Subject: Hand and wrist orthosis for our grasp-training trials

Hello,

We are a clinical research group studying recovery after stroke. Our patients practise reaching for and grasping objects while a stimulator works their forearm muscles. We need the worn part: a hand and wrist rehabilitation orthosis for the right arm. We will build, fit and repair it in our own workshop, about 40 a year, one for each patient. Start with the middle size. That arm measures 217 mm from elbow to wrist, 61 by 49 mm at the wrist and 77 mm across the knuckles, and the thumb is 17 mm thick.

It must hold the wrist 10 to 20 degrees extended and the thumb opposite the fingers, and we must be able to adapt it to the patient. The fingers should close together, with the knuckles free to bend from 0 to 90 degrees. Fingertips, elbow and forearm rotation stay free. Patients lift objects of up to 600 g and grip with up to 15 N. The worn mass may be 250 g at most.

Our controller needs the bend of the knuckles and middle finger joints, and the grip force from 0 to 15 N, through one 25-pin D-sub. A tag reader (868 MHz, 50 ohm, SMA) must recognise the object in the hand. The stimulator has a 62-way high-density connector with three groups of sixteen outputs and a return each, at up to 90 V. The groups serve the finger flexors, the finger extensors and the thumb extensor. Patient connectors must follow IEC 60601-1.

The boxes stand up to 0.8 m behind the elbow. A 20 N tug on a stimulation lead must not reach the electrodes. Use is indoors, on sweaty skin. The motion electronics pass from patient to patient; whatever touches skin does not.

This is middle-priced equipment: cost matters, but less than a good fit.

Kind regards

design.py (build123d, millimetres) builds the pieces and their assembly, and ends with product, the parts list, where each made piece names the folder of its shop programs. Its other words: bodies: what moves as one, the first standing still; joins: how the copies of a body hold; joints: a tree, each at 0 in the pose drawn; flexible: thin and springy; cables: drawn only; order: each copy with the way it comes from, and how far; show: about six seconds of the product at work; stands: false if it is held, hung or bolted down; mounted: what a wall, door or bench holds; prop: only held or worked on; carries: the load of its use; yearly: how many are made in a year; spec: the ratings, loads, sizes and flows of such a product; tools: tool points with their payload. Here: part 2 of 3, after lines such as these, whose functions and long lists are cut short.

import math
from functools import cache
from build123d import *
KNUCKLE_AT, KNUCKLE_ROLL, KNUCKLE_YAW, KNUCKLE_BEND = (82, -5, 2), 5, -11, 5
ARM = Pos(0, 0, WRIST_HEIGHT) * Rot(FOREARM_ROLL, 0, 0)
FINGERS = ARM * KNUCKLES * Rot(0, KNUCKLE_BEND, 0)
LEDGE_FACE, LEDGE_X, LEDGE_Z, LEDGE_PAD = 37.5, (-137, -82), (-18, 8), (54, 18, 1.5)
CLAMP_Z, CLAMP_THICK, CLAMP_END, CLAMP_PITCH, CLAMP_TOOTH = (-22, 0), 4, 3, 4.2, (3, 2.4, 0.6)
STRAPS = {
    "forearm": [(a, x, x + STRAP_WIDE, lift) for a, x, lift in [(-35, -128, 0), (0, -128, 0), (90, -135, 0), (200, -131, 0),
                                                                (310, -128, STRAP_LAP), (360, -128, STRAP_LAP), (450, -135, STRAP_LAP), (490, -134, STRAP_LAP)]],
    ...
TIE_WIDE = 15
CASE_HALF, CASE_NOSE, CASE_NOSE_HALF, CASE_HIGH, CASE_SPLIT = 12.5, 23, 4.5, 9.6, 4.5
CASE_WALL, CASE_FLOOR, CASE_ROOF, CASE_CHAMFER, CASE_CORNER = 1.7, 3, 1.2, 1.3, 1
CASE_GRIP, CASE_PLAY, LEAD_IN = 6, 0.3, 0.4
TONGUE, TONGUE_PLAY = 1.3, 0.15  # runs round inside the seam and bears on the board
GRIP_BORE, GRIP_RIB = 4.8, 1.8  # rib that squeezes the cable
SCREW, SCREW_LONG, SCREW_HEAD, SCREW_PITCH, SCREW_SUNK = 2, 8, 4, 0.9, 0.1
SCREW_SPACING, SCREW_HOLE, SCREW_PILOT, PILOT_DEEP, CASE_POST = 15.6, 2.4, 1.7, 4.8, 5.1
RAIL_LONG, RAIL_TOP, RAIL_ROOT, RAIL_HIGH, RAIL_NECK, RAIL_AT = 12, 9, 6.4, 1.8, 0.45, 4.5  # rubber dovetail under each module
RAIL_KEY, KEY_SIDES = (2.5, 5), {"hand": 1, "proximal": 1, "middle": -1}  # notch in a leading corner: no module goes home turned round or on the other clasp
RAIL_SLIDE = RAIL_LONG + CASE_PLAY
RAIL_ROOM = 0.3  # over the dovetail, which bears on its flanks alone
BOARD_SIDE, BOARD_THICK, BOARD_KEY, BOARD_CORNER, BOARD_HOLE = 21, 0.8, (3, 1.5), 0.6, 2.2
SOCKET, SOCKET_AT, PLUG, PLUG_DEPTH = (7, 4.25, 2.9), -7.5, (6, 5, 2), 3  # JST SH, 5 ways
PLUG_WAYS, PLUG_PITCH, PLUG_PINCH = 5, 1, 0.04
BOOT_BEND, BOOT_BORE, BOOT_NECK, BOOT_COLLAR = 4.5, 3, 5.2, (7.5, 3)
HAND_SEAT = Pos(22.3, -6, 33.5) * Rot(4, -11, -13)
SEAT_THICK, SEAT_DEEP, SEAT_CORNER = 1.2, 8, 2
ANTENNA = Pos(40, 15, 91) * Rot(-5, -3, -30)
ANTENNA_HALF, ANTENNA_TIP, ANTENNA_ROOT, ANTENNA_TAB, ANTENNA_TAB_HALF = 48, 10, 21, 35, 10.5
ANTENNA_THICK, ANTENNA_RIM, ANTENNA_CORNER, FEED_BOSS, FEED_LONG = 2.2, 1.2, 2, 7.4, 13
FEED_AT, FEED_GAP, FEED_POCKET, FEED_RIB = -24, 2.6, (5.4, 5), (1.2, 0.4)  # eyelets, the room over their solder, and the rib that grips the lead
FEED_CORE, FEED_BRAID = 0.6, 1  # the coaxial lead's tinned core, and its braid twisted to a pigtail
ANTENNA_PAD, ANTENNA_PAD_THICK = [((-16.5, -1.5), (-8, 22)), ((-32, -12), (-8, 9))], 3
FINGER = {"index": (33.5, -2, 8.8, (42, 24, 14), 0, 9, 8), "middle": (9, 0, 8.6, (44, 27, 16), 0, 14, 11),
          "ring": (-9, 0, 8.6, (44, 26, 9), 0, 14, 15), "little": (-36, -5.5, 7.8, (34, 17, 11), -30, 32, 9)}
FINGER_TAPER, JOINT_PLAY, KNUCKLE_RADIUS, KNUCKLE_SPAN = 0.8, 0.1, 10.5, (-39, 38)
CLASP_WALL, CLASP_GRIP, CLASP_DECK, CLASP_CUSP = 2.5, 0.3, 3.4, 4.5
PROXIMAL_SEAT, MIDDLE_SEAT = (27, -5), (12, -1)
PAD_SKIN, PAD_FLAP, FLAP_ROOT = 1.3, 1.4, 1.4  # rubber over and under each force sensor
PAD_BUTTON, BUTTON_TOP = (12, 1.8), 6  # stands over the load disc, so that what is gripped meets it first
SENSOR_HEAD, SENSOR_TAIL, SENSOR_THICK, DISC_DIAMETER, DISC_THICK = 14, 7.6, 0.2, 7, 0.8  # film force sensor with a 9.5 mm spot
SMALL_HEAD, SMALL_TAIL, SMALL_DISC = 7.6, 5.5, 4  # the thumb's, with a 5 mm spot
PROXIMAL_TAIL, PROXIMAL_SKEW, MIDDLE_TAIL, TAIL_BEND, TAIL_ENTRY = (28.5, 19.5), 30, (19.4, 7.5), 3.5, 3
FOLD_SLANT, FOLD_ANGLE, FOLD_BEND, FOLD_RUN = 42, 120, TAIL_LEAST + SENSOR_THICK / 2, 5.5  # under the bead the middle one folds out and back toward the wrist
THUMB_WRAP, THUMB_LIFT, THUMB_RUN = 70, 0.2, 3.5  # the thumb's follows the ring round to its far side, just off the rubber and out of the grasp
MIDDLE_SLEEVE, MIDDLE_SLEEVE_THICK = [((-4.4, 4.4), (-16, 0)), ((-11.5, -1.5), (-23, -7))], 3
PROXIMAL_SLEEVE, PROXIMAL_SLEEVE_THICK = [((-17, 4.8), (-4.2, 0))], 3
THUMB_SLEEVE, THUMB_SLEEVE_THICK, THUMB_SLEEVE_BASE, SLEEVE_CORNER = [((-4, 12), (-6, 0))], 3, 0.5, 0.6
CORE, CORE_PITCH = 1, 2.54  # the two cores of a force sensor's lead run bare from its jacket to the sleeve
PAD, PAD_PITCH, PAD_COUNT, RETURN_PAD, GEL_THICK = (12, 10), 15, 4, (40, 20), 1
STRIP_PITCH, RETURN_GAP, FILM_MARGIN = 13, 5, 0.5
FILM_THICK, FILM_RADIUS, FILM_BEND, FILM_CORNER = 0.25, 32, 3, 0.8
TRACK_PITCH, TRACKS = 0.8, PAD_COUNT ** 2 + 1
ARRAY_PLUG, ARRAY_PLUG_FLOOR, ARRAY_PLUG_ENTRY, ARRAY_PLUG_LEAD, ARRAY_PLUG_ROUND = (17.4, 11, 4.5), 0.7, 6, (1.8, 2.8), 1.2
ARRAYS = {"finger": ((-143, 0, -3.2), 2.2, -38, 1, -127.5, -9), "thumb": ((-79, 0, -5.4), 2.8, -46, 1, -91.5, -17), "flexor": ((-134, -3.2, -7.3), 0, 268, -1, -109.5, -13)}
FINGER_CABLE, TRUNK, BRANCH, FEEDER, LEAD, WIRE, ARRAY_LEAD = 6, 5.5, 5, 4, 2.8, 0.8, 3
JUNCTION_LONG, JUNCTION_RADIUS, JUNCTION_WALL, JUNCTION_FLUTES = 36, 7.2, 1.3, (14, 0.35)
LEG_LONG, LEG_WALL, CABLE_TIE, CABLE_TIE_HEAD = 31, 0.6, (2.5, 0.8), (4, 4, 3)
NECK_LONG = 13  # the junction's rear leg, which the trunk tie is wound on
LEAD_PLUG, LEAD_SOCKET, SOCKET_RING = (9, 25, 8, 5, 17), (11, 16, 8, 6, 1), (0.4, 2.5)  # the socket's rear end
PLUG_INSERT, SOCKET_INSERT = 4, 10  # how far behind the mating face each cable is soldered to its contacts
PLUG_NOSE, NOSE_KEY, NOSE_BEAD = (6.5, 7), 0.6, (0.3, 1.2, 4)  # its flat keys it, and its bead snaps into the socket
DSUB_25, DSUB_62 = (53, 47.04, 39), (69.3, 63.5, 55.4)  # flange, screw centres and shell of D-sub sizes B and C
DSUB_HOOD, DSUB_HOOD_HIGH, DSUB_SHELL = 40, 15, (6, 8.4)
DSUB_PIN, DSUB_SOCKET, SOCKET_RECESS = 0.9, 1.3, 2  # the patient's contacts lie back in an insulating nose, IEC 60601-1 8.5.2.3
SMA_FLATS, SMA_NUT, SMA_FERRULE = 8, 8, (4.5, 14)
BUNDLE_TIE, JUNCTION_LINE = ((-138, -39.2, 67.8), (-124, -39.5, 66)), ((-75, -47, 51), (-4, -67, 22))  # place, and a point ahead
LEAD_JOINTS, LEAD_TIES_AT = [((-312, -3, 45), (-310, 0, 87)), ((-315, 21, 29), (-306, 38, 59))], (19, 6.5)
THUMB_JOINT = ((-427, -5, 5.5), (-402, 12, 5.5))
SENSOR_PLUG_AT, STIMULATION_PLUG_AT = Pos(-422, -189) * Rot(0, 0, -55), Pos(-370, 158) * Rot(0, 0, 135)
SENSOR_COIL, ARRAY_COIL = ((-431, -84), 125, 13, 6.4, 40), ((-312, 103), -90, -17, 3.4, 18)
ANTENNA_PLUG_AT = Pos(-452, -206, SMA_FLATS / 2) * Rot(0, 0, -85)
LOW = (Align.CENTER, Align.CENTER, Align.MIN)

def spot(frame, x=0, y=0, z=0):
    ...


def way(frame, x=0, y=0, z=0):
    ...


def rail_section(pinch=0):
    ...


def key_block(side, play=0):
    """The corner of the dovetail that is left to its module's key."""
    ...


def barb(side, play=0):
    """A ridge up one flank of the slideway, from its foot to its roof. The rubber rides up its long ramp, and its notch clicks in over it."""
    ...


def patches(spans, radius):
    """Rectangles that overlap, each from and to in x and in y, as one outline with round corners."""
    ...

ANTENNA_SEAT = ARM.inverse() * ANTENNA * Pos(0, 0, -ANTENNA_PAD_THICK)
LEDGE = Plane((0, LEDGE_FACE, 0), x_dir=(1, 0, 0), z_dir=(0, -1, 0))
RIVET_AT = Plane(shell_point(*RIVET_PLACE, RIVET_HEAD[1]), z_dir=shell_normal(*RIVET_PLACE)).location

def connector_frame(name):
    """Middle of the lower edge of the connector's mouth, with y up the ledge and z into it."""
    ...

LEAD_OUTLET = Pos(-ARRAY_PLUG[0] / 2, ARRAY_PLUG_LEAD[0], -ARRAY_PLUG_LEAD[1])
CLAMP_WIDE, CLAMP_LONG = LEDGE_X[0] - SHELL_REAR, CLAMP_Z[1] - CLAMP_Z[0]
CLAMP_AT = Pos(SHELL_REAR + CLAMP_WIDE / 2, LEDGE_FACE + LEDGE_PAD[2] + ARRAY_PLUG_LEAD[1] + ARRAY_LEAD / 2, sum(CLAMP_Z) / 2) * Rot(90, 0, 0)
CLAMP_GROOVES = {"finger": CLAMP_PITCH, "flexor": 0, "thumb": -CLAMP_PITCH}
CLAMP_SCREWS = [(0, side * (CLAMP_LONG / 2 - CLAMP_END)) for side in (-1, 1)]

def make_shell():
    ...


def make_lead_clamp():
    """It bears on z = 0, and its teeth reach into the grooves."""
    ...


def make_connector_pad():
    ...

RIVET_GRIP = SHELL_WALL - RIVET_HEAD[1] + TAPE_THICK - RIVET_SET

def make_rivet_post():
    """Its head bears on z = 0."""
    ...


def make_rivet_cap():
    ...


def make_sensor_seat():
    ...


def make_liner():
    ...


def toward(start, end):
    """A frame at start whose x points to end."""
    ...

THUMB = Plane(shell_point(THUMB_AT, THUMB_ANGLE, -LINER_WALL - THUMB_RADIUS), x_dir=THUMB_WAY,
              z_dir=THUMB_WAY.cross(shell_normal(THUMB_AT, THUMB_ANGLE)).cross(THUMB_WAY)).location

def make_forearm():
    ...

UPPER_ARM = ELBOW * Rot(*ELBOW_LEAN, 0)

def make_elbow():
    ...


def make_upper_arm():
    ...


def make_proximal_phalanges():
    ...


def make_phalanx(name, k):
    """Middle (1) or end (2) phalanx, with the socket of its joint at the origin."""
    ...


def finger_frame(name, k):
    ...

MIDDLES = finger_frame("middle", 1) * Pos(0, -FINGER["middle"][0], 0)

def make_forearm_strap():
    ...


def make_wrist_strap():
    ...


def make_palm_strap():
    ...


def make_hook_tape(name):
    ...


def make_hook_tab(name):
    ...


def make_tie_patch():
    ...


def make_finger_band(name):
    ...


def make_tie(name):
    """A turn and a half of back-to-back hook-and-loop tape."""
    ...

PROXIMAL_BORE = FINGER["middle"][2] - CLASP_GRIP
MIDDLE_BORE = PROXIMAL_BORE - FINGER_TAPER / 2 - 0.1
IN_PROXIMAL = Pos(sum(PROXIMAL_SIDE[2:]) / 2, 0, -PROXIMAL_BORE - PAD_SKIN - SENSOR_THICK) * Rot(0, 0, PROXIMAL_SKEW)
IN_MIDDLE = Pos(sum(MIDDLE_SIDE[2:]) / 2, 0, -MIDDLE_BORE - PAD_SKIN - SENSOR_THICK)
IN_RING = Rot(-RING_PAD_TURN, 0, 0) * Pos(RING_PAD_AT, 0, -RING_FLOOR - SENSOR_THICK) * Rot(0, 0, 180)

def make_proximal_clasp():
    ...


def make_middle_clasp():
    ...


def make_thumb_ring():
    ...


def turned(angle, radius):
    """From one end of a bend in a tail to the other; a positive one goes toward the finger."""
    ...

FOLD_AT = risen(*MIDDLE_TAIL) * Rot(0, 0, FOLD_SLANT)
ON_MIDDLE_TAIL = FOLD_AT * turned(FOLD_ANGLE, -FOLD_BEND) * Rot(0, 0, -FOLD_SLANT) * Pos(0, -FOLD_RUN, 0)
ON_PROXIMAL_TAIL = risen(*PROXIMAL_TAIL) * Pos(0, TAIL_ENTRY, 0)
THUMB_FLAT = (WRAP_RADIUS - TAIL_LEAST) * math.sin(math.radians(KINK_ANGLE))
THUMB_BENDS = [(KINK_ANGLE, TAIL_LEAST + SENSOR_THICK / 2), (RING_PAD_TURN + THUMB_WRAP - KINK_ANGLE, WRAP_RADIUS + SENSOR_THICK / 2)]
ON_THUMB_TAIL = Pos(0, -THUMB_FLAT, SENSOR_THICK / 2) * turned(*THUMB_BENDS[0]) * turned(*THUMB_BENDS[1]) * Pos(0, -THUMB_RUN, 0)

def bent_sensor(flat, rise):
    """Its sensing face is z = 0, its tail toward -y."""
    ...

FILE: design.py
def make_force_sensor():
    return bent_sensor(*PROXIMAL_TAIL)


def make_long_force_sensor():
    with BuildPart() as part:
        add(bent_sensor(MIDDLE_TAIL[0], MIDDLE_TAIL[1] + SENSOR_TAIL))
        split(bisect_by=Plane(FOLD_AT.position, z_dir=way(FOLD_AT, y=1)))
        crease = part.faces().sort_by_distance(FOLD_AT.position)[0]
        revolve(crease, Axis(spot(FOLD_AT, z=-FOLD_BEND), way(FOLD_AT, x=1)), FOLD_ANGLE)
        with BuildPart() as run:
            extrude(FOLD_AT * turned(FOLD_ANGLE, -FOLD_BEND) * FOLD_AT.inverse() * crease, amount=FOLD_RUN + SENSOR_TAIL, dir=way(ON_MIDDLE_TAIL, y=-1))
            split(bisect_by=Plane(spot(ON_MIDDLE_TAIL, y=-TAIL_ENTRY), z_dir=way(ON_MIDDLE_TAIL, y=1)))
    return part.part


def make_thumb_force_sensor():
    with BuildPart() as part:
        with BuildSketch(Plane.YZ):
            with BuildLine():
                run = Line((0, SENSOR_THICK / 2), (-THUMB_FLAT, SENSOR_THICK / 2))
                for angle, radius in THUMB_BENDS:
                    run = JernArc(run @ 1, run % 1, radius, -angle)
                Line(run @ 1, run @ 1 + run % 1 * (THUMB_RUN + TAIL_ENTRY))
                offset(amount=SENSOR_THICK / 2)
            make_face()
        extrude(amount=SMALL_TAIL / 2, both=True)
        with Locations(ON_THUMB_TAIL * Pos(0, -TAIL_ENTRY, 0)):
            Box(SMALL_HEAD, 1, 1, align=(Align.CENTER, Align.MAX, Align.CENTER), mode=Mode.SUBTRACT)
        Cylinder(SMALL_HEAD / 2, SENSOR_THICK, align=LOW)
    return part.part


def make_load_disc(diameter=DISC_DIAMETER):
    with BuildPart() as part:
        Cylinder(diameter / 2, DISC_THICK, align=LOW)
    return part.part


# The cores' way through each finger sleeve, from its inlet to the contacts on the film
CORE_WAYS = {"proximal": [Vector(x, sum(PROXIMAL_SLEEVE[0][1]) / 2) for x in (PROXIMAL_SLEEVE[0][0][0], -SENSOR_TAIL / 2)],
             "middle": [Vector(MIDDLE_SLEEVE[1][0][1] - CORE - CORE_PITCH, MIDDLE_SLEEVE[1][1][0]), Vector(-CORE, CORE / 2 - TAIL_ENTRY)]}


def tail_connector(spans, thick, cores=None, tail=SENSOR_TAIL, base=None):
    """Two contacts are crimped through the film and onto the lead's cores, and a sleeve is shrunk flat over them. The film's mouth is at the origin and faces +y."""
    top = thick / 2 if base is None else base + SENSOR_THICK / 2
    with BuildPart() as part:
        extrude(Plane.XY.offset(top) * patches(spans, SLEEVE_CORNER + 0.2), amount=thick, dir=(0, 0, -1))
        fillet(part.faces().sort_by(Axis.Z)[0].edges(), SLEEVE_CORNER)
        Box(tail, TAIL_ENTRY, SENSOR_THICK, align=(Align.CENTER, Align.MAX, Align.CENTER), mode=Mode.SUBTRACT)
        if cores:
            with BuildSketch(toward(*cores[::-1]) * Plane.YZ.location):
                with GridLocations(CORE_PITCH, 0, 2, 1):
                    Circle(CORE / 2)
            extrude(amount=(cores[1] - cores[0]).length + CORE, mode=Mode.SUBTRACT)
    return part.part


def make_tail_connector():
    return tail_connector(PROXIMAL_SLEEVE, PROXIMAL_SLEEVE_THICK, CORE_WAYS["proximal"])


def make_thumb_connector():
    return tail_connector(THUMB_SLEEVE, THUMB_SLEEVE_THICK, tail=SMALL_TAIL, base=THUMB_SLEEVE_BASE)


def make_sleeved_connector():
    return tail_connector(MIDDLE_SLEEVE, MIDDLE_SLEEVE_THICK, CORE_WAYS["middle"])


# ---------------------------------------------------------------- inertial sensor module

POCKET_HALF = CASE_HALF - CASE_WALL


def case_body(bottom, top):
    with BuildPart() as part:
        with BuildSketch(Plane.XY.offset(bottom)) as plan:
            Polygon((CASE_HALF, CASE_HALF), (-CASE_HALF, CASE_HALF), (-CASE_HALF, -CASE_HALF), (-CASE_NOSE_HALF, -CASE_NOSE), (CASE_NOSE_HALF, -CASE_NOSE), (CASE_HALF, -CASE_HALF), align=None)
            fillet(plan.vertices(), CASE_CORNER + CASE_CHAMFER / 2)
        extrude(amount=top - bottom)
    return part.part


def case_room(inset, end=0):
    """The room for board and plug."""
    with BuildSketch() as plan:
        Rectangle(2 * (POCKET_HALF - inset), 2 * (POCKET_HALF - inset))
        Rectangle(SOCKET[0] + 2 * (CASE_PLAY + TONGUE + TONGUE_PLAY - inset), CASE_NOSE - CASE_GRIP - end, align=(Align.CENTER, Align.MAX))
    return plan.sketch


GRIP = Pos(0, -CASE_NOSE + CASE_GRIP / 2, CASE_SPLIT) * Rot(90, 0, 0)


def grip_rib(bore):
    with BuildPart() as part:
        with BuildSketch(Plane(GRIP)):
            Circle(FINGER_CABLE / 2 + 0.5)
            Circle(bore / 2, mode=Mode.SUBTRACT)
        extrude(amount=GRIP_RIB / 2, both=True)
    return part.part


def cable_grip():
    with BuildPart() as part:
        with Locations(GRIP):
            Cylinder(FINGER_CABLE / 2, CASE_GRIP + 1)
        add(grip_rib(GRIP_BORE), mode=Mode.SUBTRACT)
    return part.part


SCREW_PLACES = [(x * SCREW_SPACING / 2, y * SCREW_SPACING / 2) for x in (-1, 1) for y in (-1, 1)]


@cache
def make_sensor_base(module="proximal"):
    with BuildPart() as part:
        add(case_body(0, CASE_SPLIT))
        extrude(Plane.XY.offset(CASE_FLOOR) * case_room(0), amount=CASE_SPLIT, mode=Mode.SUBTRACT)
        with Locations((0, POCKET_HALF, CASE_FLOOR)):  # key for the board
            Box(BOARD_KEY[0] - 2 * CASE_PLAY, BOARD_KEY[1], BOARD_THICK - 0.2, align=(Align.CENTER, Align.MAX, Align.MIN))
        add(cable_grip(), mode=Mode.SUBTRACT)
        extrude(Pos(0, RAIL_LONG / 2, 0) * rail_section(), amount=RAIL_SLIDE, dir=(0, -1, 0), mode=Mode.SUBTRACT)
        add(Pos(0, CASE_PLAY, 0) * key_block(KEY_SIDES[module], CASE_PLAY) & case_body(0, CASE_SPLIT))
        with Locations((0, RAIL_AT - RAIL_SLIDE, 0)):  # pocket that drops over the dovetail
            Box(RAIL_TOP + 2 * CASE_PLAY, RAIL_LONG + 2 * CASE_PLAY, RAIL_HIGH, align=LOW, mode=Mode.SUBTRACT)
        add(barb(-KEY_SIDES[module]))
        roof = part.faces().filter_by(Plane.XY).sort_by_distance((0, 0, RAIL_HIGH))[0]
        extrude(roof, amount=RAIL_ROOM, dir=(0, 0, 1), mode=Mode.SUBTRACT)
        with Locations(*[Pos(x, y, SCREW_SUNK) * Rot(180, 0, 0) for x, y in SCREW_PLACES]):
            CounterSinkHole(SCREW_HOLE / 2, SCREW_HEAD / 2, CASE_FLOOR, 90)
    return part.part


@cache
def make_sensor_cover():
    board_top, corner = CASE_FLOOR + BOARD_THICK, 2 * (POCKET_HALF - TONGUE_PLAY) - CASE_POST
    with BuildPart() as part:
        add(case_body(CASE_SPLIT, CASE_HIGH))
        chamfer(part.faces().sort_by(Axis.Z)[-1].edges(), CASE_CHAMFER)
        extrude(Plane.XY.offset(board_top) * case_room(TONGUE_PLAY, TONGUE_PLAY), amount=CASE_SPLIT - board_top)
        chamfer(part.edges().group_by(Axis.Z)[0], TONGUE_PLAY)
        with BuildSketch(Plane.XY.offset(board_top)):  # the tongue is left round the room, with a post for each screw
            add(case_room(TONGUE_PLAY + TONGUE))
            with GridLocations(corner, corner, 2, 2):
                Rectangle(CASE_POST, CASE_POST, mode=Mode.SUBTRACT)
        extrude(amount=CASE_HIGH - CASE_ROOF - board_top, mode=Mode.SUBTRACT)
        add(cable_grip(), mode=Mode.SUBTRACT)
        with Locations(*[(x, y, board_top) for x, y in SCREW_PLACES]):
            Cylinder(SCREW_PILOT / 2, PILOT_DEEP, align=LOW, mode=Mode.SUBTRACT)
    return part.part


def make_case_screw():
    """Its head's face is z = 0, and it points up."""
    cone = (SCREW_HEAD - SCREW) / 2
    with BuildPart() as part:
        with BuildSketch(Plane.XZ):
            Polygon((0, 0), (SCREW_HEAD / 2, 0), (SCREW / 2, cone), (SCREW / 2, SCREW_LONG), (0, SCREW_LONG), align=None)
        revolve(axis=Axis.Z)
        with BuildSketch():
            RegularPolygon(0.85, 6)
        extrude(amount=0.7, mode=Mode.SUBTRACT)
    return part.part


def board_outline():
    half, (wide, deep) = BOARD_SIDE / 2, BOARD_KEY
    return [(-half, -half), (half, -half), (half, half), (wide / 2, half), (wide / 2, half - deep), (-wide / 2, half - deep), (-wide / 2, half), (-half, half)]


def board_face(corners, radius):
    with BuildSketch() as plan:
        Polygon(*corners, align=None)
        fillet(plan.vertices(), radius)
    return plan.sketch


def make_inertial_board():
    with BuildPart() as part:
        extrude(board_face(board_outline(), BOARD_CORNER), amount=BOARD_THICK)
        with Locations(*SCREW_PLACES):
            Hole(BOARD_HOLE / 2)
    return part.part


def make_sensor_socket():
    with BuildPart() as part:
        Box(*SOCKET, align=LOW)
        with Locations((0, -SOCKET[1] / 2, SOCKET[2] / 2)):
            Box(PLUG[0] - PLUG_PINCH, PLUG_DEPTH, PLUG[2], align=(Align.CENTER, Align.MIN, Align.CENTER), mode=Mode.SUBTRACT)
    return part.part


def make_sensor_plug():
    with BuildPart() as part:
        Box(*PLUG, align=(Align.CENTER, Align.MAX, Align.CENTER))
        chamfer(part.faces().sort_by(Axis.Y)[-1].edges(), LEAD_IN - 0.1)
    return part.part


BOOT_OUTLET = Pos(-BOOT_BEND, -CASE_NOSE - BOOT_BEND, CASE_SPLIT) * Rot(0, -90, 0)


def make_cable_boot():
    """Right-angle boot that turns the hand sensor's cable back along the arm; in the frame of its module."""
    with BuildPart() as part:
        with BuildLine() as path:
            stub = Line((0, CASE_GRIP - CASE_NOSE, CASE_SPLIT), (0, -CASE_NOSE, CASE_SPLIT))
            TangentArc(stub @ 1, BOOT_OUTLET.position, tangent=stub % 1)
        with BuildSketch(Plane(stub @ 0, z_dir=stub % 0)):
            Circle(FINGER_CABLE / 2)
            Circle(BOOT_BORE / 2, mode=Mode.SUBTRACT)
        sweep(path=path.line)
        with BuildSketch(Plane(BOOT_OUTLET)):
            Circle(BOOT_COLLAR[0] / 2)
            Circle(BRANCH / 2, mode=Mode.SUBTRACT)
        extrude(amount=BOOT_COLLAR[1])
        add(grip_rib(BOOT_NECK), mode=Mode.SUBTRACT)
    return part.part


# ---------------------------------------------------------------- antenna

def antenna_outline(inset=0):
    side = [(-inset, ANTENNA_HALF - inset), (-ANTENNA_TIP + inset, ANTENNA_HALF - inset), (-ANTENNA_ROOT + inset, ANTENNA_TAB_HALF - inset), (-ANTENNA_TAB + inset, ANTENNA_TAB_HALF - inset)]
    return side + [(x, -y) for x, y in side[::-1]]


FEED_HEIGHT = BOARD_THICK + LEAD / 2 + 0.1


def feed_channel(wide, start, end, high=FEED_HEIGHT):
    """A round-topped channel along the lead, open below."""
    with BuildPart() as part:
        with BuildSketch(Plane.YZ.offset(start)):
            with Locations((0, high)):
                Circle(wide / 2)
                Rectangle(wide, high, align=(Align.CENTER, Align.MAX))
        extrude(amount=end - start)
    return part.part


def make_antenna_cover():
    """It is laid over the board when the lead is soldered on. Jacket and solder are potted in its channel."""
    mouth, pocket, rib = -ANTENNA_TAB - 1, FEED_AT - FEED_POCKET[1] / 2, FEED_AT - FEED_POCKET[1] - FEED_RIB[0]
    with BuildPart() as part:
        extrude(board_face(antenna_outline(), ANTENNA_CORNER), amount=ANTENNA_THICK)
        fillet(part.faces().sort_by(Axis.Z)[-1].edges(), 0.6)
        with BuildSketch(Plane.XY.offset(FEED_HEIGHT)):  # boss over the feed point
            with Locations((-ANTENNA_TAB, 0)):
                SlotOverall(2 * FEED_LONG + FEED_BOSS, FEED_BOSS)
            split(bisect_by=Plane.XZ)
            split(bisect_by=Plane.YZ.offset(mouth))
        revolve(axis=Axis((0, 0, FEED_HEIGHT), (1, 0, 0)))
        split(bisect_by=Plane.XY)
        extrude(board_face(antenna_outline(ANTENNA_RIM), 1), amount=BOARD_THICK, mode=Mode.SUBTRACT)
        add(feed_channel(LEAD + 0.2, mouth, rib), mode=Mode.SUBTRACT)
        add(feed_channel(LEAD + 0.2, rib, rib + FEED_RIB[0], FEED_HEIGHT - FEED_RIB[1]), mode=Mode.SUBTRACT)
        add(feed_channel(LEAD + 0.2, rib + FEED_RIB[0], pocket), mode=Mode.SUBTRACT)
        add(feed_channel(FEED_POCKET[0], pocket, pocket + FEED_POCKET[1]), mode=Mode.SUBTRACT)
    return part.part


def make_antenna_board():
    with BuildPart() as part:
        extrude(board_face(antenna_outline(ANTENNA_RIM + CASE_PLAY), 1), amount=BOARD_THICK)
    return part.part


def make_antenna_pad():
    with BuildPart() as part:
        extrude(patches(ANTENNA_PAD, SEAT_CORNER), amount=ANTENNA_PAD_THICK)
    return part.part


# ---------------------------------------------------------------- electrode arrays

FILM_MIDDLE, TAIL_WIDE = FILM_RADIUS - FILM_THICK / 2, (TRACKS + 1) * TRACK_PITCH  # the width of a 17-way flat flex cable at 0.8 mm pitch
# Middle of each pad and of the return, as x and the run round the arm
PAD_PLACES = [(FILM_MARGIN + PAD[0] / 2 + row * PAD_PITCH, FILM_MARGIN + PAD[1] / 2 + strip * STRIP_PITCH) for strip in range(PAD_COUNT) for row in range(PAD_COUNT)]
RETURN_PLACE = (FILM_MARGIN + RETURN_PAD[0] / 2, PAD_PLACES[-1][1] + PAD[1] / 2 + RETURN_GAP + RETURN_PAD[1] / 2)
FILM_WRAP = RETURN_PLACE[1] + RETURN_PAD[1] / 2 + FILM_MARGIN + 2 * FILM_CORNER


def array_frame(name):
    return Pos(ARRAYS[name][0]) * Rot(0, ARRAYS[name][1], 0)


def film_angle(name, run):
    first, turn = ARRAYS[name][2:4]
    return first + turn * math.degrees(run / FILM_MIDDLE)


def on_film(name, x, run):
    """Frame on the film's outer face, with z away from the skin."""
    return array_frame(name) * Rot(-film_angle(name, run), 0, 0) * Pos(x, 0, FILM_RADIUS)


def tail_end(name):
    """Middle of the tail's end, in the array's frame."""
    return spot(array_frame(name).inverse() * connector_frame(name), 0, ARRAY_PLUG_ENTRY, -ARRAY_PLUG_FLOOR - FILM_THICK / 2)


def tail_corners(name):
    """The tail's middle layer as y and z: it leaves the arm, turns out under the ledge and runs up into its connector."""
    angle, end = math.radians(film_angle(name, FILM_WRAP)), tail_end(name)
    y, z, fold = FILM_MIDDLE * math.sin(angle), FILM_MIDDLE * math.cos(angle), LEDGE_Z[0] - FILM_BEND - ARRAYS[name][0][2] - 1.5
    return [(y, z), (y + (z - fold) / math.tan(angle), fold), (end.Y, fold), (end.Y, end.Z)]


def film_patches(name):
    """Strips, return tab, spine and the tail's root, each from and to in x and in the run."""
    long, tail = PAD_PLACES[-1][0] + PAD[0] / 2 + FILM_MARGIN, (tail_end(name).X - TAIL_WIDE / 2, tail_end(name).X + TAIL_WIDE / 2)
    strips = [((0, long), (run - PAD[1] / 2 - FILM_MARGIN, run + PAD[1] / 2 + FILM_MARGIN)) for _, run in PAD_PLACES[::PAD_COUNT]]
    tab = (RETURN_PLACE[1] - RETURN_PAD[1] / 2 - FILM_MARGIN, RETURN_PLACE[1] + RETURN_PAD[1] / 2 + FILM_MARGIN)
    return [*strips, ((min(0, tail[0]), max(2 * RETURN_PLACE[0], tail[1])), tab), ((0, TAIL_WIDE), (0, tab[1])), (tail, (tab[0], FILM_WRAP))]


def make_array_film(name):
    spans = film_patches(name)
    with BuildPart() as part:
        for (x0, x1), runs in spans:
            first, last = sorted(film_angle(name, run) for run in runs)
            with BuildSketch((Rot(-last, 0, 0) * Plane.XZ.location)):
                with Locations((x0, FILM_MIDDLE)):
                    Rectangle(x1 - x0, FILM_THICK, align=(Align.MIN, Align.CENTER))
            revolve(axis=Axis.X, revolution_arc=last - first)
        corners = part.edges().filter_by(lambda e: abs(e.length - FILM_THICK) < 0.01)
        fillet(corners - corners.sort_by_distance((tail_end(name).X, *tail_corners(name)[0]))[:2], FILM_CORNER)
        with BuildLine():
            path = FilletPolyline(*[(tail_end(name).X, y, z) for y, z in tail_corners(name)], radius=FILM_BEND)
        with BuildSketch(Plane(path @ 0, x_dir=(1, 0, 0), z_dir=path % 0)):
            Rectangle(TAIL_WIDE, FILM_THICK)
        sweep(path=path)
    return part.part


def gel(size):
    """A pad as it lies on the film, whose outer face passes through the origin."""
    half = math.degrees(size[1] / 2 / FILM_MIDDLE)
    axis = Axis((0, 0, -FILM_RADIUS), (1, 0, 0))
    with BuildPart() as part:
        with BuildSketch(Pos(axis.position) * Rot(-half, 0, 0) * Plane.XZ.location):
            with Locations((0, FILM_RADIUS - FILM_THICK)):
                Rectangle(size[0], GEL_THICK, align=(Align.CENTER, Align.MAX))
        revolve(axis=axis, revolution_arc=2 * half)
        fillet(part.edges().filter_by(lambda e: abs(e.length - GEL_THICK) < 0.01), 2 * FILM_CORNER)
    return part.part


def make_gel_pad():
    return gel(PAD)


def make_return_gel():
    return gel(RETURN_PAD)


def make_array_connector():
    """Its sprung jaws, with contacts on both, clamp the printed tail; the latch bar opens them to let a used array go."""
    wide, long, high = ARRAY_PLUG
    with BuildPart() as part:
        Box(wide, long, high, align=(Align.CENTER, Align.MIN, Align.MAX))
        fillet(part.edges().filter_by(Axis.X).group_by(Axis.Z)[0], ARRAY_PLUG_ROUND)
        with Locations((0, 0, -ARRAY_PLUG_FLOOR)):
            Box(TAIL_WIDE + 0.1, ARRAY_PLUG_ENTRY, FILM_THICK - PLUG_PINCH, align=(Align.CENTER, Align.MIN, Align.MAX), mode=Mode.SUBTRACT)
        with Locations((0, ARRAY_PLUG_ENTRY, -high)):  # finger groove behind the latch bar
            Box(wide, 1, 1.2, mode=Mode.SUBTRACT)
    return part.part


# ---------------------------------------------------------------- harness fittings

def make_junction_sleeve():
    """Heat-shrink breakout: the trunk enters through the neck, one cable leaves at the side and two through the long leg in front."""
    with BuildPart() as part:
        with BuildSketch():
            with BuildLine():
                Polyline((-NECK_LONG, TRUNK / 2), (-NECK_LONG, TRUNK / 2 + LEG_WALL), (0, TRUNK / 2 + LEG_WALL), (0, JUNCTION_RADIUS), (JUNCTION_LONG, JUNCTION_RADIUS), (JUNCTION_LONG, JUNCTION_RADIUS - JUNCTION_WALL),
                         (4, JUNCTION_RADIUS - JUNCTION_WALL - 1), (4, TRUNK / 2), close=True)
            make_face()
            fillet(vertices().group_by(Axis.X)[1].sort_by(Axis.Y)[-1], 3.5)
        revolve(axis=Axis.X)
        with BuildSketch(Plane.YZ):
            with PolarLocations(JUNCTION_RADIUS, JUNCTION_FLUTES[0]):
                Circle(JUNCTION_FLUTES[1])
        extrude(amount=JUNCTION_LONG - CABLE_TIE[0] - 1, mode=Mode.SUBTRACT)
        with BuildSketch(Plane.YZ.offset(JUNCTION_LONG - 1)):
            Circle(JUNCTION_RADIUS - JUNCTION_WALL / 2)
        extrude(amount=1)
        with BuildSketch(Plane.YZ.offset(JUNCTION_LONG)):
            SlotOverall(2 * (FINGER_CABLE + LEG_WALL), FINGER_CABLE + 2 * LEG_WALL)
        extrude(amount=LEG_LONG)
        with BuildSketch(Plane.YZ.offset(JUNCTION_LONG + LEG_LONG)):
            SlotOverall(2 * FINGER_CABLE, FINGER_CABLE)
        extrude(amount=-LEG_LONG - 2, mode=Mode.SUBTRACT)
        with Locations(BRANCH_OUTLET * Rot(0, 90, 0)):
            Cylinder(BRANCH / 2, 3 * JUNCTION_RADIUS, align=LOW, mode=Mode.SUBTRACT)
    return part.part


BRANCH_OUTLET = Pos(17, 0, 0) * Rot(0, 0, 40)


def make_cable_tie():
    """Drawn tight round the junction's mouth."""
    wide, thick = CABLE_TIE
    with BuildPart() as part:
        with BuildSketch(Plane.YZ):
            Circle(JUNCTION_RADIUS + thick - 0.2)
            Circle(JUNCTION_RADIUS - 0.2, mode=Mode.SUBTRACT)
        extrude(amount=wide / 2, both=True)
        with Locations(Rot(-35, 0, 0) * Pos(0, 0, JUNCTION_RADIUS)):
            Box(*CABLE_TIE_HEAD, align=LOW)
    return part.part


def barrel(size, bore, insert, side):
    """Body and tapered boot of a lead connector, from its mating face along x, or against it."""
    body, long, root, tip, boot = size
    with BuildPart() as part:
        with BuildSketch() as section:
            Polygon(*[(side * x, d / 2) for x, d in [(0, 0), (insert, 0), (insert, bore), (long + boot, bore), (long + boot, tip), (long, root), (long, body), (0, body)]][::side], align=None)
            chamfer(section.vertices().group_by(Axis.Y)[-1], LEAD_IN)
        revolve(axis=Axis.X)
    return part.part


def plug_nose(play=0):
    """It reaches along -x from the mating face."""
    (diameter, long), (high, wide, place) = PLUG_NOSE, NOSE_BEAD
    radius = diameter / 2 + play
    with BuildPart() as part:
        with BuildSketch():
            Polygon((0, 0), (0, radius), (high - place + play, radius), (-place + play, radius + high), (-place - wide, radius), (LEAD_IN - long - play, radius), (-long - play, radius - LEAD_IN), (-long - play, 0), align=None)
        revolve(axis=Axis.X)
        split(bisect_by=Plane.XZ.offset(NOSE_KEY - radius))
    return part.part


def make_lead_plug():
    with BuildPart() as part:
        add(barrel(LEAD_PLUG, LEAD, PLUG_INSERT, 1))
        add(plug_nose())
    return part.part


def make_lead_socket():
    deep, place = SOCKET_RING
    with BuildPart() as part:
        add(barrel(LEAD_SOCKET, FEEDER, SOCKET_INSERT, -1))
        with Locations(Pos(-place, 0, 0) * Rot(0, 90, 0)):  # groove behind the mouth's ring
            Torus(LEAD_SOCKET[0] / 2, deep, mode=Mode.SUBTRACT)
        add(plug_nose(JOINT_PLAY / 2), mode=Mode.SUBTRACT)
    return part.part


def dsub_plug(size, rows, sockets=False):
    """Lies on z = 0 with its cable entry at the origin and its contacts toward +x: pins in a shell, or sockets in an insulating nose."""
    flange, centres, shell = size
    middle = DSUB_HOOD_HIGH / 2
    contacts = [((k - (count - 1) / 2) * pitch, (row - (len(rows) - 1) / 2) * 5.7 / len(rows)) for row, (count, pitch) in enumerate(rows) for k in range(count)]
    with BuildPart() as part:
        with BuildSketch():
            Polygon((0, -9), (DSUB_HOOD * 0.6, -flange / 2), (DSUB_HOOD, -flange / 2), (DSUB_HOOD, flange / 2), (DSUB_HOOD * 0.6, flange / 2), (0, 9), align=None)
        extrude(amount=DSUB_HOOD_HIGH)
        fillet(part.edges(), 1.2)
        face = Plane((DSUB_HOOD, 0, middle), x_dir=(0, 1, 0), z_dir=(1, 0, 0))
        with BuildSketch(face) as mouth:
            Trapezoid(shell, DSUB_SHELL[1], 80)
            fillet(mouth.vertices(), 2.5)
            offset(amount=-0.5, mode=Mode.REPLACE if sockets else Mode.SUBTRACT)
            with GridLocations(centres, 0, 2, 1):
                Circle(1.4)
        extrude(amount=DSUB_SHELL[0])
        with BuildSketch(face.offset(DSUB_SHELL[0] * sockets)):
            with Locations(*contacts):
                Circle((DSUB_SOCKET if sockets else DSUB_PIN) / 2)
        extrude(amount=-SOCKET_RECESS if sockets else DSUB_SHELL[0] - 0.5, mode=Mode.SUBTRACT if sockets else Mode.ADD)
    return part.part


def make_sensor_lead_plug():
    return dsub_plug(DSUB_25, [(13, 2.77), (12, 2.77)])


def make_stimulation_plug():
    return dsub_plug(DSUB_62, [(21, 2.41), (20, 2.41), (21, 2.41)], sockets=True)


def make_antenna_plug():
    """SMA plug, its cable entry at the origin."""
    with BuildPart() as part:
        with BuildSketch(Plane.YZ):
            Circle(SMA_FERRULE[0] / 2)
        extrude(amount=SMA_FERRULE[1])
        with BuildSketch(Plane.YZ.offset(SMA_FERRULE[1])):
            RegularPolygon(SMA_FLATS / 2, 6, major_radius=False)
        extrude(amount=SMA_NUT)
        with BuildSketch(Plane.YZ.offset(SMA_FERRULE[1] + SMA_NUT)):
            Circle(6.35 / 2)
            Circle(0.45, mode=Mode.SUBTRACT)
        extrude(amount=-SMA_NUT / 2, mode=Mode.SUBTRACT)
    return part.part


# ---------------------------------------------------------------- places

MODULES = [ARM * HAND_SEAT, FINGERS * Pos(*PROXIMAL_SEAT, PROXIMAL_BORE + CLASP_DECK), MIDDLES * Pos(*MIDDLE_SEAT, MIDDLE_BORE + CLASP_DECK)]
ON_BOARD = Pos(0, SOCKET_AT, CASE_FLOOR + BOARD_THICK)
IN_SOCKET = ON_BOARD * Pos(0, PLUG_DEPTH - SOCKET[1] / 2, SOCKET[2] / 2)
THUMB_PAD, PROXIMAL_PAD, MIDDLE_PAD = ARM * THUMB * IN_RING, FINGERS * IN_PROXIMAL, MIDDLES * IN_MIDDLE
TAIL_PLUGS = [THUMB_PAD * ON_THUMB_TAIL, PROXIMAL_PAD * ON_PROXIMAL_TAIL, MIDDLE_PAD * ON_MIDDLE_TAIL]

LEAD_CLAMP = ARM * CLAMP_AT
SCREWS_AT = [place * Pos(x, y, SCREW_SUNK) for place in MODULES for x, y in SCREW_PLACES] + [LEAD_CLAMP * Pos(x, y, SCREW_SUNK - CLAMP_THICK) for x, y in CLAMP_SCREWS]
ARRAY_AT = {name: ARM * array_frame(name) for name in ARRAYS}
CONNECTORS = {name: ARM * connector_frame(name) for name in ARRAYS}
JUNCTION = toward(*JUNCTION_LINE)
TIES = {"bundle": toward(*BUNDLE_TIE), "trunk": JUNCTION * Pos(-TIE_WIDE / 2 - 1, 0, 0), "loop": JUNCTION * Pos(JUNCTION_LONG + LEG_LONG + TIE_WIDE / 2 + 5, 0, 0)}
JOINTS = [toward(*line) for line in (*LEAD_JOINTS, THUMB_JOINT)]
PAD_SENSORS = [THUMB_PAD, PROXIMAL_PAD, MIDDLE_PAD]

if __name__ == "__main__":
    base, cover, board, socket, plug = make_sensor_base(), make_sensor_cover(), make_inertial_board(), make_sensor_socket(), make_sensor_plug()
    gel_pad, return_gel, screw = make_gel_pad(), make_return_gel(), make_case_screw()
    disc, connector, lead_plug, lead_socket, lead_tie = make_load_disc(), make_array_connector(), make_lead_plug(), make_lead_socket(), make_tie("lead")
    assembly = Compound(children=[
        UPPER_ARM * make_upper_arm(),  # Upper arm-1
        ARM * make_elbow(),  # Elbow-1
        ARM * make_forearm(),  # Forearm and hand-1
        FINGERS * make_proximal_phalanges(),  # Proximal phalanges-1
        finger_frame("index", 1) * make_phalanx("index", 1),  # Index phalanx-1
        finger_frame("middle", 1) * make_phalanx("middle", 1),  # Middle phalanx-1
        finger_frame("ring", 1) * make_phalanx("ring", 1),  # Ring phalanx-1
        finger_frame("little", 1) * make_phalanx("little", 1),  # Little phalanx-1
        finger_frame("index", 2) * make_phalanx("index", 2),  # Index fingertip-1
        finger_frame("middle", 2) * make_phalanx("middle", 2),  # Middle fingertip-1
        finger_frame("ring", 2) * make_phalanx("ring", 2),  # Ring fingertip-1
        finger_frame("little", 2) * make_phalanx("little", 2),  # Little fingertip-1
        ARM * make_shell(),  # Shell-1
        ARM * make_liner(),  # Liner-1
        ARM * make_hook_tape("forearm"),  # Forearm hook tape-1
        ARM * make_hook_tape("wrist"),  # Wrist hook tape-1
        ARM * make_hook_tape("palm"),  # Palm hook tape-1
        ARM * make_forearm_strap(),  # Forearm strap-1
        ARM * make_wrist_strap(),  # Wrist strap-1
        ARM * make_palm_strap(),  # Palm strap-1
        ARM * make_hook_tab("forearm"),  # Forearm hook tab-1
        ARM * make_hook_tab("wrist"),  # Wrist hook tab-1
        ARM * make_hook_tab("palm"),  # Palm hook tab-1
        ARM * make_tie_patch(),  # Tie patch-1
        ARM * RIVET_AT * make_rivet_post(),  # Rivet post-1
        ARM * RIVET_AT * Pos(0, 0, RIVET_GRIP) * make_rivet_cap(),  # Rivet cap-1
        MODULES[0] * make_sensor_seat(),  # Sensor seat-1
        FINGERS * make_proximal_clasp(),  # Proximal clasp-1
        FINGERS * make_finger_band("index"),  # Index band-1
        FINGERS * make_finger_band("little"),  # Little finger band-1
        MIDDLES * make_middle_clasp(),  # Middle clasp-1
        ARM * THUMB * make_thumb_ring(),  # Thumb ring-1
        THUMB_PAD * make_thumb_force_sensor(),  # Thumb force sensor-1
        PROXIMAL_PAD * make_force_sensor(),  # Force sensor-1
        MIDDLE_PAD * make_long_force_sensor(),  # Long force sensor-1
        THUMB_PAD * Pos(0, 0, -DISC_THICK) * make_load_disc(SMALL_DISC),  # Thumb load disc-1
        *[place * Pos(0, 0, -DISC_THICK) * disc for place in PAD_SENSORS[1:]],  # Load disc
        TAIL_PLUGS[0] * make_thumb_connector(),  # Thumb connector-1
        TAIL_PLUGS[1] * make_tail_connector(),  # Tail connector-1
        TAIL_PLUGS[2] * make_sleeved_connector(),  # Sleeved connector-1
        *[place * base for place in MODULES[:2]],  # Sensor base
        MODULES[2] * make_sensor_base("middle"),  # Middle sensor base-1
        *[place * Pos(0, 0, CASE_FLOOR) * board for place in MODULES],  # Inertial board
        *[place * ON_BOARD * socket for place in MODULES],  # Board socket
        *[place * IN_SOCKET * plug for place in MODULES],  # Board plug
        *[place * cover for place in MODULES],  # Sensor cover
        *[place * screw for place in SCREWS_AT],  # Case screw
        MODULES[0] * make_cable_boot(),  # Cable boot-1
        ARM * ANTENNA_SEAT * make_antenna_pad(),  # Antenna pad-1
        ANTENNA * make_antenna_board(),  # Antenna board-1
        ANTENNA * make_antenna_cover(),  # Antenna cover-1
        ARRAY_AT["finger"] * make_array_film("finger"),  # Finger extensor film-1
        ARRAY_AT["thumb"] * make_array_film("thumb"),  # Thumb extensor film-1
        ARRAY_AT["flexor"] * make_array_film("flexor"),  # Flexor film-1
        *[ARM * on_film(name, *place) * gel_pad for name in ARRAYS for place in PAD_PLACES],  # Gel pad
        *[ARM * on_film(name, *RETURN_PLACE) * return_gel for name in ARRAYS],  # Return gel
        ARM * LEDGE.location * Pos(sum(LEDGE_X) / 2, LEDGE_Z[0] + LEDGE_PAD[1] / 2 + 0.5, 0) * make_connector_pad(),  # Connector pad-1
        *[place * connector for place in CONNECTORS.values()],  # Array connector
        LEAD_CLAMP * make_lead_clamp(),  # Lead clamp-1
        JUNCTION * make_junction_sleeve(),  # Junction sleeve-1
        JUNCTION * Pos(JUNCTION_LONG - CABLE_TIE[0] / 2 - 0.5, 0, 0) * make_cable_tie(),  # Cable tie-1
        TIES["bundle"] * make_tie("bundle"),  # Bundle tie-1
        TIES["trunk"] * make_tie("trunk"),  # Trunk tie-1
        TIES["loop"] * make_tie("loop"),  # Loop tie-1
        *[place * lead_plug for place in JOINTS],  # Lead plug
        *[place * lead_socket for place in JOINTS],  # Lead socket
        JOINTS[0] * Pos(LEAD_TIES_AT[0], 0, 0) * lead_tie,  # Coral lead tie-1
        JOINTS[1] * Pos(LEAD_TIES_AT[1], 0, 0) * lead_tie,  # Blue lead tie-1
        SENSOR_PLUG_AT * make_sensor_lead_plug(),  # Sensor plug-1
        ANTENNA_PLUG_AT * make_antenna_plug(),  # Antenna plug-1
        STIMULATION_PLUG_AT * make_stimulation_plug(),  # Stimulation plug-1
    ])


def listed(vector):
    return [round(v, 3) for v in Vector(vector)]


def copies(piece, first, last):
    return [f"{piece}-{k}" for k in range(first, last + 1)]


def at(body, frame, place=(0, 0, 0), heading=(1, 0, 0)):
    """A cable's stop on a piece, with its direction there."""
    return [(body, spot(frame, *place), way(frame, *heading))]


def free(body, *points):
    return [(body, Vector(p), None) for p in points]


def lying(diameter, *places):
    """Stops where a cable lies on the table, each as x, y and its bearing."""
    return [stop for x, y, bearing in places for stop in at("upper arm", Pos(x, y, diameter / 2) * Rot(0, 0, bearing))]


def through(body, tie, y=0, z=0):
    return [stop for x in (-TIE_WIDE / 2, TIE_WIDE / 2) for stop in at(body, TIES[tie], (x, y, z))]


def out_of_plug(k):
    return [stop for x in (PLUG_INSERT, LEAD_PLUG[1], LEAD_PLUG[1] + LEAD_PLUG[-1]) for stop in at("upper arm", JOINTS[k], (x, 0, 0))]


def out_of_socket(k):
    return [stop for x in (SOCKET_INSERT, LEAD_SOCKET[1] + LEAD_SOCKET[-1]) for stop in at("upper arm", JOINTS[k], (-x, 0, 0), (-1, 0, 0))]


def back(run):
    return [(body, place, -heading) for body, place, heading in run[::-1]]


def paired(y):
    return [stop for x in (0, LEG_LONG) for stop in at("forearm", JUNCTION, (JUNCTION_LONG + x, y, 0))]


def cable(diameter, finish, *runs):
    stops = [stop for run in runs for stop in run]
    points = [stop[1] for stop in stops]
    headings = [given or ((points[k + 1] - p).normalized() + (p - points[k - 1]).normalized()).normalized() for k, (_, p, given) in enumerate(stops)]
    return {"d": diameter, "finish": finish, "through": [[body, listed(p), listed(h)] for (body, p, _), h in zip(stops, headings)]}


def core(k, body, pin):
    """Ground, 3.3 V, clock, data or address, from the end of a sensor cable's jacket to its contact in the plug."""
    frame, turn = MODULES[k], 2 * math.pi * pin / PLUG_WAYS
    boot = at(body, frame * BOOT_OUTLET, heading=(0, 0, -1)) + at(body, frame, (-WIRE * math.cos(turn), -CASE_NOSE, CASE_SPLIT + WIRE * math.sin(turn)), (0, 1, 0))
    jacket = at(body, frame, (0, CASE_GRIP - CASE_NOSE, CASE_SPLIT), (0, 1, 0))
    return cable(WIRE, BLACK, jacket if k else boot, at(body, frame * IN_SOCKET, ((pin - (PLUG_WAYS - 1) / 2) * PLUG_PITCH, -PLUG[1], 0), (0, 1, 0)))


def feed(side, diameter):
    """Core or braid of the coaxial lead, from the end of its jacket into its eyelet."""
    return cable(diameter, "copper", at("forearm", ANTENNA, (FEED_AT - FEED_POCKET[1] / 2, side * FEED_BRAID / 2, FEED_HEIGHT)),
                 at("forearm", ANTENNA, (FEED_AT, side * FEED_GAP / 2, BOARD_THICK), (0, 0, -1)))


def coil(place, radius, diameter):
    """Turns of a lead that lie on each other on the table."""
    centre, first, quarters, rise, run = place
    turn = 1 if quarters > 0 else -1
    frames = [Pos(*centre, diameter / 2 + rise * k / 4) * Rot(0, 0, first + turn * 90 * k) for k in range(abs(quarters) + 1)]
    return [stop for frame in (*frames, frames[-1] * Pos(0, turn * run, 0)) for stop in at("upper arm", frame, (radius, 0, 0), (0, turn, 0))]


# Where the thumb's lead enters its sleeve, and where the finger leads' jackets end, with x along the lead
THUMB_INLET = TAIL_PLUGS[0] * Pos(THUMB_SLEEVE[0][0][1], sum(THUMB_SLEEVE[0][1]) / 2, THUMB_SLEEVE_BASE - THUMB_SLEEVE_THICK / 2) * Rot(0, 0, 180)
JACKET_ENDS = {"proximal": toward((75, -51, 32), (87, -49, 39)), "middle": toward((95, -63, 25), (107, -63, 32))}


def bare_core(k, body, side, finish):
    inlet, contacts = CORE_WAYS[body]
    sleeved = [stop for x in (0, (contacts - inlet).length) for stop in at(body, TAIL_PLUGS[k] * toward(inlet, contacts), (x, side * CORE_PITCH / 2, 0))]
    return cable(CORE, finish, at(body, JACKET_ENDS[body], (0, 0, side * CORE / 2)), sleeved)


def array_lead(name, lane):
    """From its connector along the ledge and through the clamp, which takes its pull, then down to the table, round the coil and into the plug."""
    start, shift = at("forearm", CONNECTORS[name] * LEAD_OUTLET, heading=(-1, 0, 0)), lane * (ARRAY_LEAD + 0.5)
    clamped = [stop for x in (0, -CLAMP_WIDE / 2) for stop in at("forearm", LEAD_CLAMP, (x, CLAMP_GROOVES[name], ARRAY_LEAD / 2), (-1, 0, 0))]
    return cable(ARRAY_LEAD, BLACK, start, clamped, free("forearm", spot(LEAD_CLAMP, -19, CLAMP_GROOVES[name] - 8, 2), (-184, 65 + shift, 36 + shift)), free("upper arm", (-232, 78 + shift, 11)),
                 coil(ARRAY_COIL, 38 - shift, ARRAY_LEAD), at("upper arm", STIMULATION_PLUG_AT, (0, -shift, DSUB_HOOD_HIGH / 2)))


def hinge(name, on, moves, frame, span, bent, axis=(0, 1, 0), **more):
    """One of the wearer's joints; span is counted from straight, and the pose as drawn is bent so far."""
    return {"name": name, "type": "hinge", "on": on, "moves": moves, "at": listed(frame.position), "axis": listed(way(frame, *axis)),
            "range": [span[0] - bent, span[1] - bent], "holds_by": "hand", **more}


def step(names, frame, heading, travel):
    return {"put": [names] if isinstance(names, str) else names, "from": listed(way(frame, *heading)), "travel": travel}


def wind(*names):
    return [{"put": [name], "in_place": "wound"} for name in names]


def screws(n):
    return copies("Case screw", len(SCREW_PLACES) * (n - 1) + 1, len(SCREW_PLACES) * n)


def module_steps(k):
    frame, n = MODULES[k], k + 1
    boot = [step("Cable boot-1", frame, UP, 15)] * (k == 0)
    return [{"group": f"board {n}", "steps": [{"put": [f"Inertial board-{n}"]}, step(f"Board socket-{n}", frame, UP, 10), step(f"Board plug-{n}", frame, (0, -1, 0), 10)]},
            {"group": f"module {n}", "steps": [{"put": [BASES[k]]}, step(f"@board {n}", frame, UP, 15), *boot, step(f"Sensor cover-{n}", frame, UP, 15),
                                               step(screws(n), frame, (0, 0, -1), 15)]}]


def slide_on(k):
    """A module drops over its dovetail and slides toward the little finger until it clicks."""
    frame = MODULES[k]
    return {"put": [f"@module {k + 1}"], "path": [listed(way(frame, y=1) * RAIL_SLIDE), listed(way(frame, z=1) * (RAIL_HIGH + 1)), listed(way(frame, 0, -1, 1) * 40)]}


def gels(name):
    n = list(ARRAYS).index(name)
    return [*copies("Gel pad", len(PAD_PLACES) * n + 1, len(PAD_PLACES) * (n + 1)), f"Return gel-{n + 1}"]


def array_steps(name):
    """The die-cut gel goes onto the film in one go, from its release liner."""
    middle = ARM * on_film(name, 0, FILM_WRAP / 2)
    return [{"group": f"{name} array", "steps": [{"put": [FILMS[name]]}, step(gels(name), middle, (0, 0, -1), 30)]}, step(f"@{name} array", middle, UP, 60)]


def pad_steps(k, sensor, disc, connector, carrier, frame, heading):
    """Disc and connector go on the sensor, which slides under the flap."""
    return [{"group": f"pad {k + 1}", "steps": [{"put": [sensor]}, step(disc, PAD_SENSORS[k], (0, 0, -1), 5), step(connector, TAIL_PLUGS[k], (0, -1, 0), 25)]},
            {"group": carrier.lower(), "steps": [{"put": [f"{carrier}-1"]}, step(f"@pad {k + 1}", frame, heading, 30)]}]


UP = (0, 0, 1)
ORANGE, CORAL, BLACK, GREY, SKIN = "#ff6a2b plastic", "#ff7064 fabric", "#141416 rubber", "#55565a rubber", "#c98f70 rubber"
RED, WHITE = "#8c2a24 plastic", "#c8c4b8 plastic"
FILMS = {"finger": "Finger extensor film-1", "thumb": "Thumb extensor film-1", "flexor": "Flexor film-1"}
CLIPS = dict(zip(ARRAYS, copies("Array connector", 1, len(ARRAYS))))
PADS = [("Thumb force sensor-1", "Thumb load disc-1", "Thumb connector-1", "Thumb ring", ARM * THUMB, (1, 0, 0)),
        ("Force sensor-1", "Load disc-1", "Tail connector-1", "Proximal clasp", FINGERS, (0, -1, 0)),
        ("Long force sensor-1", "Load disc-2", "Sleeved connector-1", "Middle clasp", MIDDLES, (0, -1, 0))]
LEAD_PAIRS = [(f"Lead plug-{n}", f"Lead socket-{n}") for n in range(1, len(JOINTS) + 1)]
CLAMP_SCREW_COPIES = copies("Case screw", len(SCREWS_AT) - len(CLAMP_SCREWS) + 1, len(SCREWS_AT))
WEARER = {"Upper arm": 400, "Elbow": 420, "Forearm and hand": 650, "Proximal phalanges": 65, **{f"{f.title()} phalanx": 5 for f in FINGER}, **{f"{f.title()} fingertip": 3 for f in FINGER}}
BASES, MODULE_PIECES = ["Sensor base-1", "Sensor base-2", "Middle sensor base-1"], ["Inertial board", "Board socket", "Board plug", "Sensor cover"]
PAD_FACE, FLAP_FACE = ((0, 0, -DISC_THICK - PAD_FLAP - high) for high in (PAD_BUTTON[1], 0))
KNUCKLE_RANGE, MIDDLE_RANGE, TIP_RANGE, FOREARM_RANGE, ELBOW_RANGE, ELBOW_LIFT = (0, 90), (0, 100), (0, 60), (-80, 80), (0, 45), 35
LIFTED = {"elbow": ELBOW_LIFT}
CURLED = {**LIFTED, "little middle joint": 65}  # the little finger curls along with the clasped pair
GRASP = {"knuckles": 58, "middle joints": 36, "index middle joint": 36, "little middle joint": 25, **{f"{f} fingertip": 20 for f in FINGER}}
OPEN = {"knuckles": -KNUCKLE_BEND, "middle joints": -FINGER["middle"][5], "index middle joint": -FINGER["index"][5], "little middle joint": -20, **{f"{f} fingertip": -FINGER[f][6] for f in FINGER}}

product = {
    "name": "RETRAINER hand and wrist rehabilitation orthosis",
    "yearly": 40,
    "pieces": {
        **{name: {"bought": "wearer's right arm (not supplied)", "prop": True, "material": "silicone", "finish": SKIN, "grams": grams} for name, grams in WEARER.items()},
        "Shell": {"folder": "shell", "material": "PLA", "finish": "#ff8430 plastic"},  # softened in water at 65 C, cooled to the touch and shaped on the patient
        "Liner": {"folder": "liner", "material": "foam", "finish": "#f6dcb4 foam"},
        **{f"{name.title()} hook tape": {"folder": f"{name}_hook_tape", "material": "fabric", "finish": "white fabric"} for name in STRAPS},
        **{f"{name.title()} strap": {"folder": f"{name}_strap", "material": "fabric", "finish": CORAL} for name in STRAPS},
        **{f"{name.title()} hook tab": {"folder": f"{name}_hook_tab", "material": "fabric", "finish": CORAL} for name in STRAPS},
        "Tie patch": {"folder": "tie_patch", "material": "fabric", "finish": "#ff8430 fabric"},
        "Rivet post": {"bought": "cap rivet post 3 mm, head 7, nickel-free", "material": "brass C260", "finish": "brass", "grams": 0.2},
        "Rivet cap": {"bought": "cap for a 3 mm cap rivet, head 7, nickel-free", "material": "brass C260", "finish": "brass", "grams": 0.2},
        "Sensor seat": {"folder": "sensor_seat", "material": "TPU", "finish": ORANGE},
        "Proximal clasp": {"folder": "proximal_clasp", "material": "TPU", "finish": ORANGE},
        "Middle clasp": {"folder": "middle_clasp", "material": "TPU", "finish": ORANGE},
        "Thumb ring": {"folder": "thumb_ring", "material": "TPU", "finish": ORANGE},
        "Index band": {"folder": "index_band", "material": "fabric", "finish": "#141416 fabric"},
        "Little finger band": {"folder": "little_finger_band", "material": "fabric", "finish": "#141416 fabric"},
        **{name: {"bought": "thin-film force sensor, 9.5 mm spot, 0 to 20 N, tail trimmed to length", "material": "PET", "finish": finish, "grams": 0.3, "flexible": True}
           for name, finish in (("Force sensor", "#3a2420 plastic"), ("Long force sensor", "#d8d8d2 plastic"))},
        "Thumb force sensor": {"bought": "thin-film force sensor, 5 mm spot, 0 to 20 N, tail trimmed to length", "material": "PET", "finish": "#d8d8d2 plastic", "grams": 0.1, "flexible": True},
        "Load disc": {"folder": "load_disc", "material": "PET", "finish": "white plastic"},
        "Thumb load disc": {"folder": "thumb_load_disc", "material": "PET", "finish": "white plastic"},
        **{name: {"bought": "two crimp contacts for film, 2.54 mm pitch, 1 A, in adhesive-lined heat-shrink sleeve", "material": "PA6", "finish": BLACK, "grams": grams}
           for name, grams in (("Thumb connector", 0.3), ("Tail connector", 0.3), ("Sleeved connector", 1))},
        "Sensor base": {"folder": "sensor_base", "material": "PETG", "finish": ORANGE},
        "Middle sensor base": {"folder": "middle_sensor_base", "material": "PETG", "finish": ORANGE},
        "Sensor cover": {"folder": "sensor_cover", "material": "PETG", "finish": ORANGE},
        "Case screw": {"bought": "countersunk thread-forming screw for plastics 2 x 8, Torx T6, A2", "material": "stainless steel 304", "finish": "stainless steel", "grams": 0.2,
                       "threads": [{"male": True, "d": SCREW, "pitch": -SCREW_PITCH, "from": [0, 0, (SCREW_HEAD - SCREW) / 2], "to": [0, 0, SCREW_LONG]}]},
        "Inertial board": {"folder": "inertial_board", "material": "FR4"},
        "Board socket": {"bought": "JST SH socket SM05B-SRSS-TB, 5 ways, 1 A", "material": "PA6", "finish": "white plastic", "grams": 0.1},
        "Board plug": {"bought": "JST SH plug SHR-05V-S, 5 ways, 1 A", "material": "PA6", "finish": "white plastic", "grams": 0.1},
        "Cable boot": {"bought": "right-angle cable boot, bonded to its 5 mm cable", "material": "rubber", "finish": "#ff6a2b rubber", "grams": 0.5},
        "Antenna pad": {"folder": "antenna_pad", "material": "fabric", "finish": "#141416 fabric"},  # a hook half and a loop half that pull apart
        "Antenna board": {"folder": "antenna_board", "material": "FR4"},
        "Antenna cover": {"folder": "antenna_cover", "material": "PA12", "finish": "#47484d plastic"},
        # Silver tracks, insulation and silver chloride pads are screen-printed on the films' skin side; they are too thin to draw
        **{film[:-2]: {"folder": f"{name}_film", "material": "PET", "finish": "clear", "flexible": True} for name, film in FILMS.items()},
        "Gel pad": {"bought": "self-adhesive conductive hydrogel pad 12 x 10 x 1", "material": "rubber", "finish": "#c9ccc8 rubber", "grams": 0.12},
        "Return gel": {"bought": "self-adhesive conductive hydrogel pad 40 x 20 x 1", "material": "rubber", "finish": "#c9ccc8 rubber", "grams": 0.8},
        "Array connector": {"bought": f"ZIF connector for flat flex cable, {TRACKS} ways, 0.8 mm pitch, 150 V, flip latch, on its lead", "material": "PA6", "finish": "#8c1c14 plastic", "grams": 1},
        "Connector pad": {"bought": "self-adhesive low-profile hook-and-loop pad pair 54 x 18", "material": "fabric", "finish": CORAL, "grams": 0.6},  # each connector has its own loop half
        "Lead clamp": {"folder": "lead_clamp", "material": "PETG", "finish": ORANGE},
        "Junction sleeve": {"bought": "adhesive-lined heat-shrink breakout boot, 1 to 3", "material": "rubber", "finish": BLACK, "grams": 3},
        "Cable tie": {"bought": "nylon cable tie 2.5 x 100, cut flush", "material": "PA6", "finish": "#3a3a3e plastic", "grams": 0.2, "flexible": True},
        "Bundle tie": {"folder": "bundle_tie", "material": "fabric", "finish": "#fb4f44 fabric"},
        "Trunk tie": {"folder": "trunk_tie", "material": "fabric", "finish": CORAL},
        "Loop tie": {"folder": "loop_tie", "material": "fabric", "finish": "#ff7a42 fabric"},
        "Lead plug": {"bought": "subminiature snap-in cable plug, 3 poles, 3 A, with boot", "material": "PA6", "finish": "#1c1a1e plastic", "grams": 3},
        "Lead socket": {"bought": "subminiature snap-in cable socket, 3 poles, 3 A, moulded on its cable", "material": "PA6", "finish": "#101216 plastic", "grams": 3},
        "Coral lead tie": {"folder": "lead_tie", "material": "fabric", "finish": "#e0404a fabric"},
        "Blue lead tie": {"folder": "lead_tie", "material": "fabric", "finish": "#1f5f96 fabric"},
        "Sensor plug": {"bought": "D-sub 25-pin cable plug with hood", "material": "ABS", "finish": "dark grey plastic", "grams": 18},
        "Antenna plug": {"bought": "SMA crimp plug, 50 ohm", "material": "brass C360", "finish": "brass", "grams": 3},
        "Stimulation plug": {"bought": "touch-proof 62-way cable connector, HD D-sub pattern, all-plastic shell, socket contacts recessed 2 mm", "material": "ABS", "finish": "dark grey plastic", "grams": 26},
    },
    "bodies": {
        "upper arm": ["Upper arm-1"],
        "elbow": ["Elbow-1"],
        "forearm": ["Forearm and hand-1", "Shell-1", "Liner-1", *[f"{n.title()} {p}-1" for n in STRAPS for p in ("hook tape", "strap", "hook tab")],
                    "Thumb ring-1", *PADS[0][:3], BASES[0], *[f"{p}-1" for p in MODULE_PIECES], *screws(1), "Sensor seat-1", "Cable boot-1", "Antenna pad-1", "Antenna board-1", "Antenna cover-1",
                    *FILMS.values(), *[copy for name in ARRAYS for copy in gels(name)], *CLIPS.values(), "Connector pad-1", "Lead clamp-1", *CLAMP_SCREW_COPIES,
                    "Junction sleeve-1", "Cable tie-1", "Tie patch-1", "Rivet post-1", "Rivet cap-1", "Bundle tie-1", "Trunk tie-1", "Loop tie-1"],
        "proximal": ["Proximal phalanges-1", "Proximal clasp-1", "Index band-1", "Little finger band-1", *PADS[1][:3], BASES[1], *[f"{p}-2" for p in MODULE_PIECES], *screws(2)],
        "middle": ["Middle phalanx-1", "Ring phalanx-1", "Middle clasp-1", *PADS[2][:3], BASES[2], *[f"{p}-3" for p in MODULE_PIECES], *screws(3)],
        "index middle": ["Index phalanx-1"],
        "little middle": ["Little phalanx-1"],
        **{f"{f} tip": [f"{f.title()} fingertip-1"] for f in FINGER},
    },
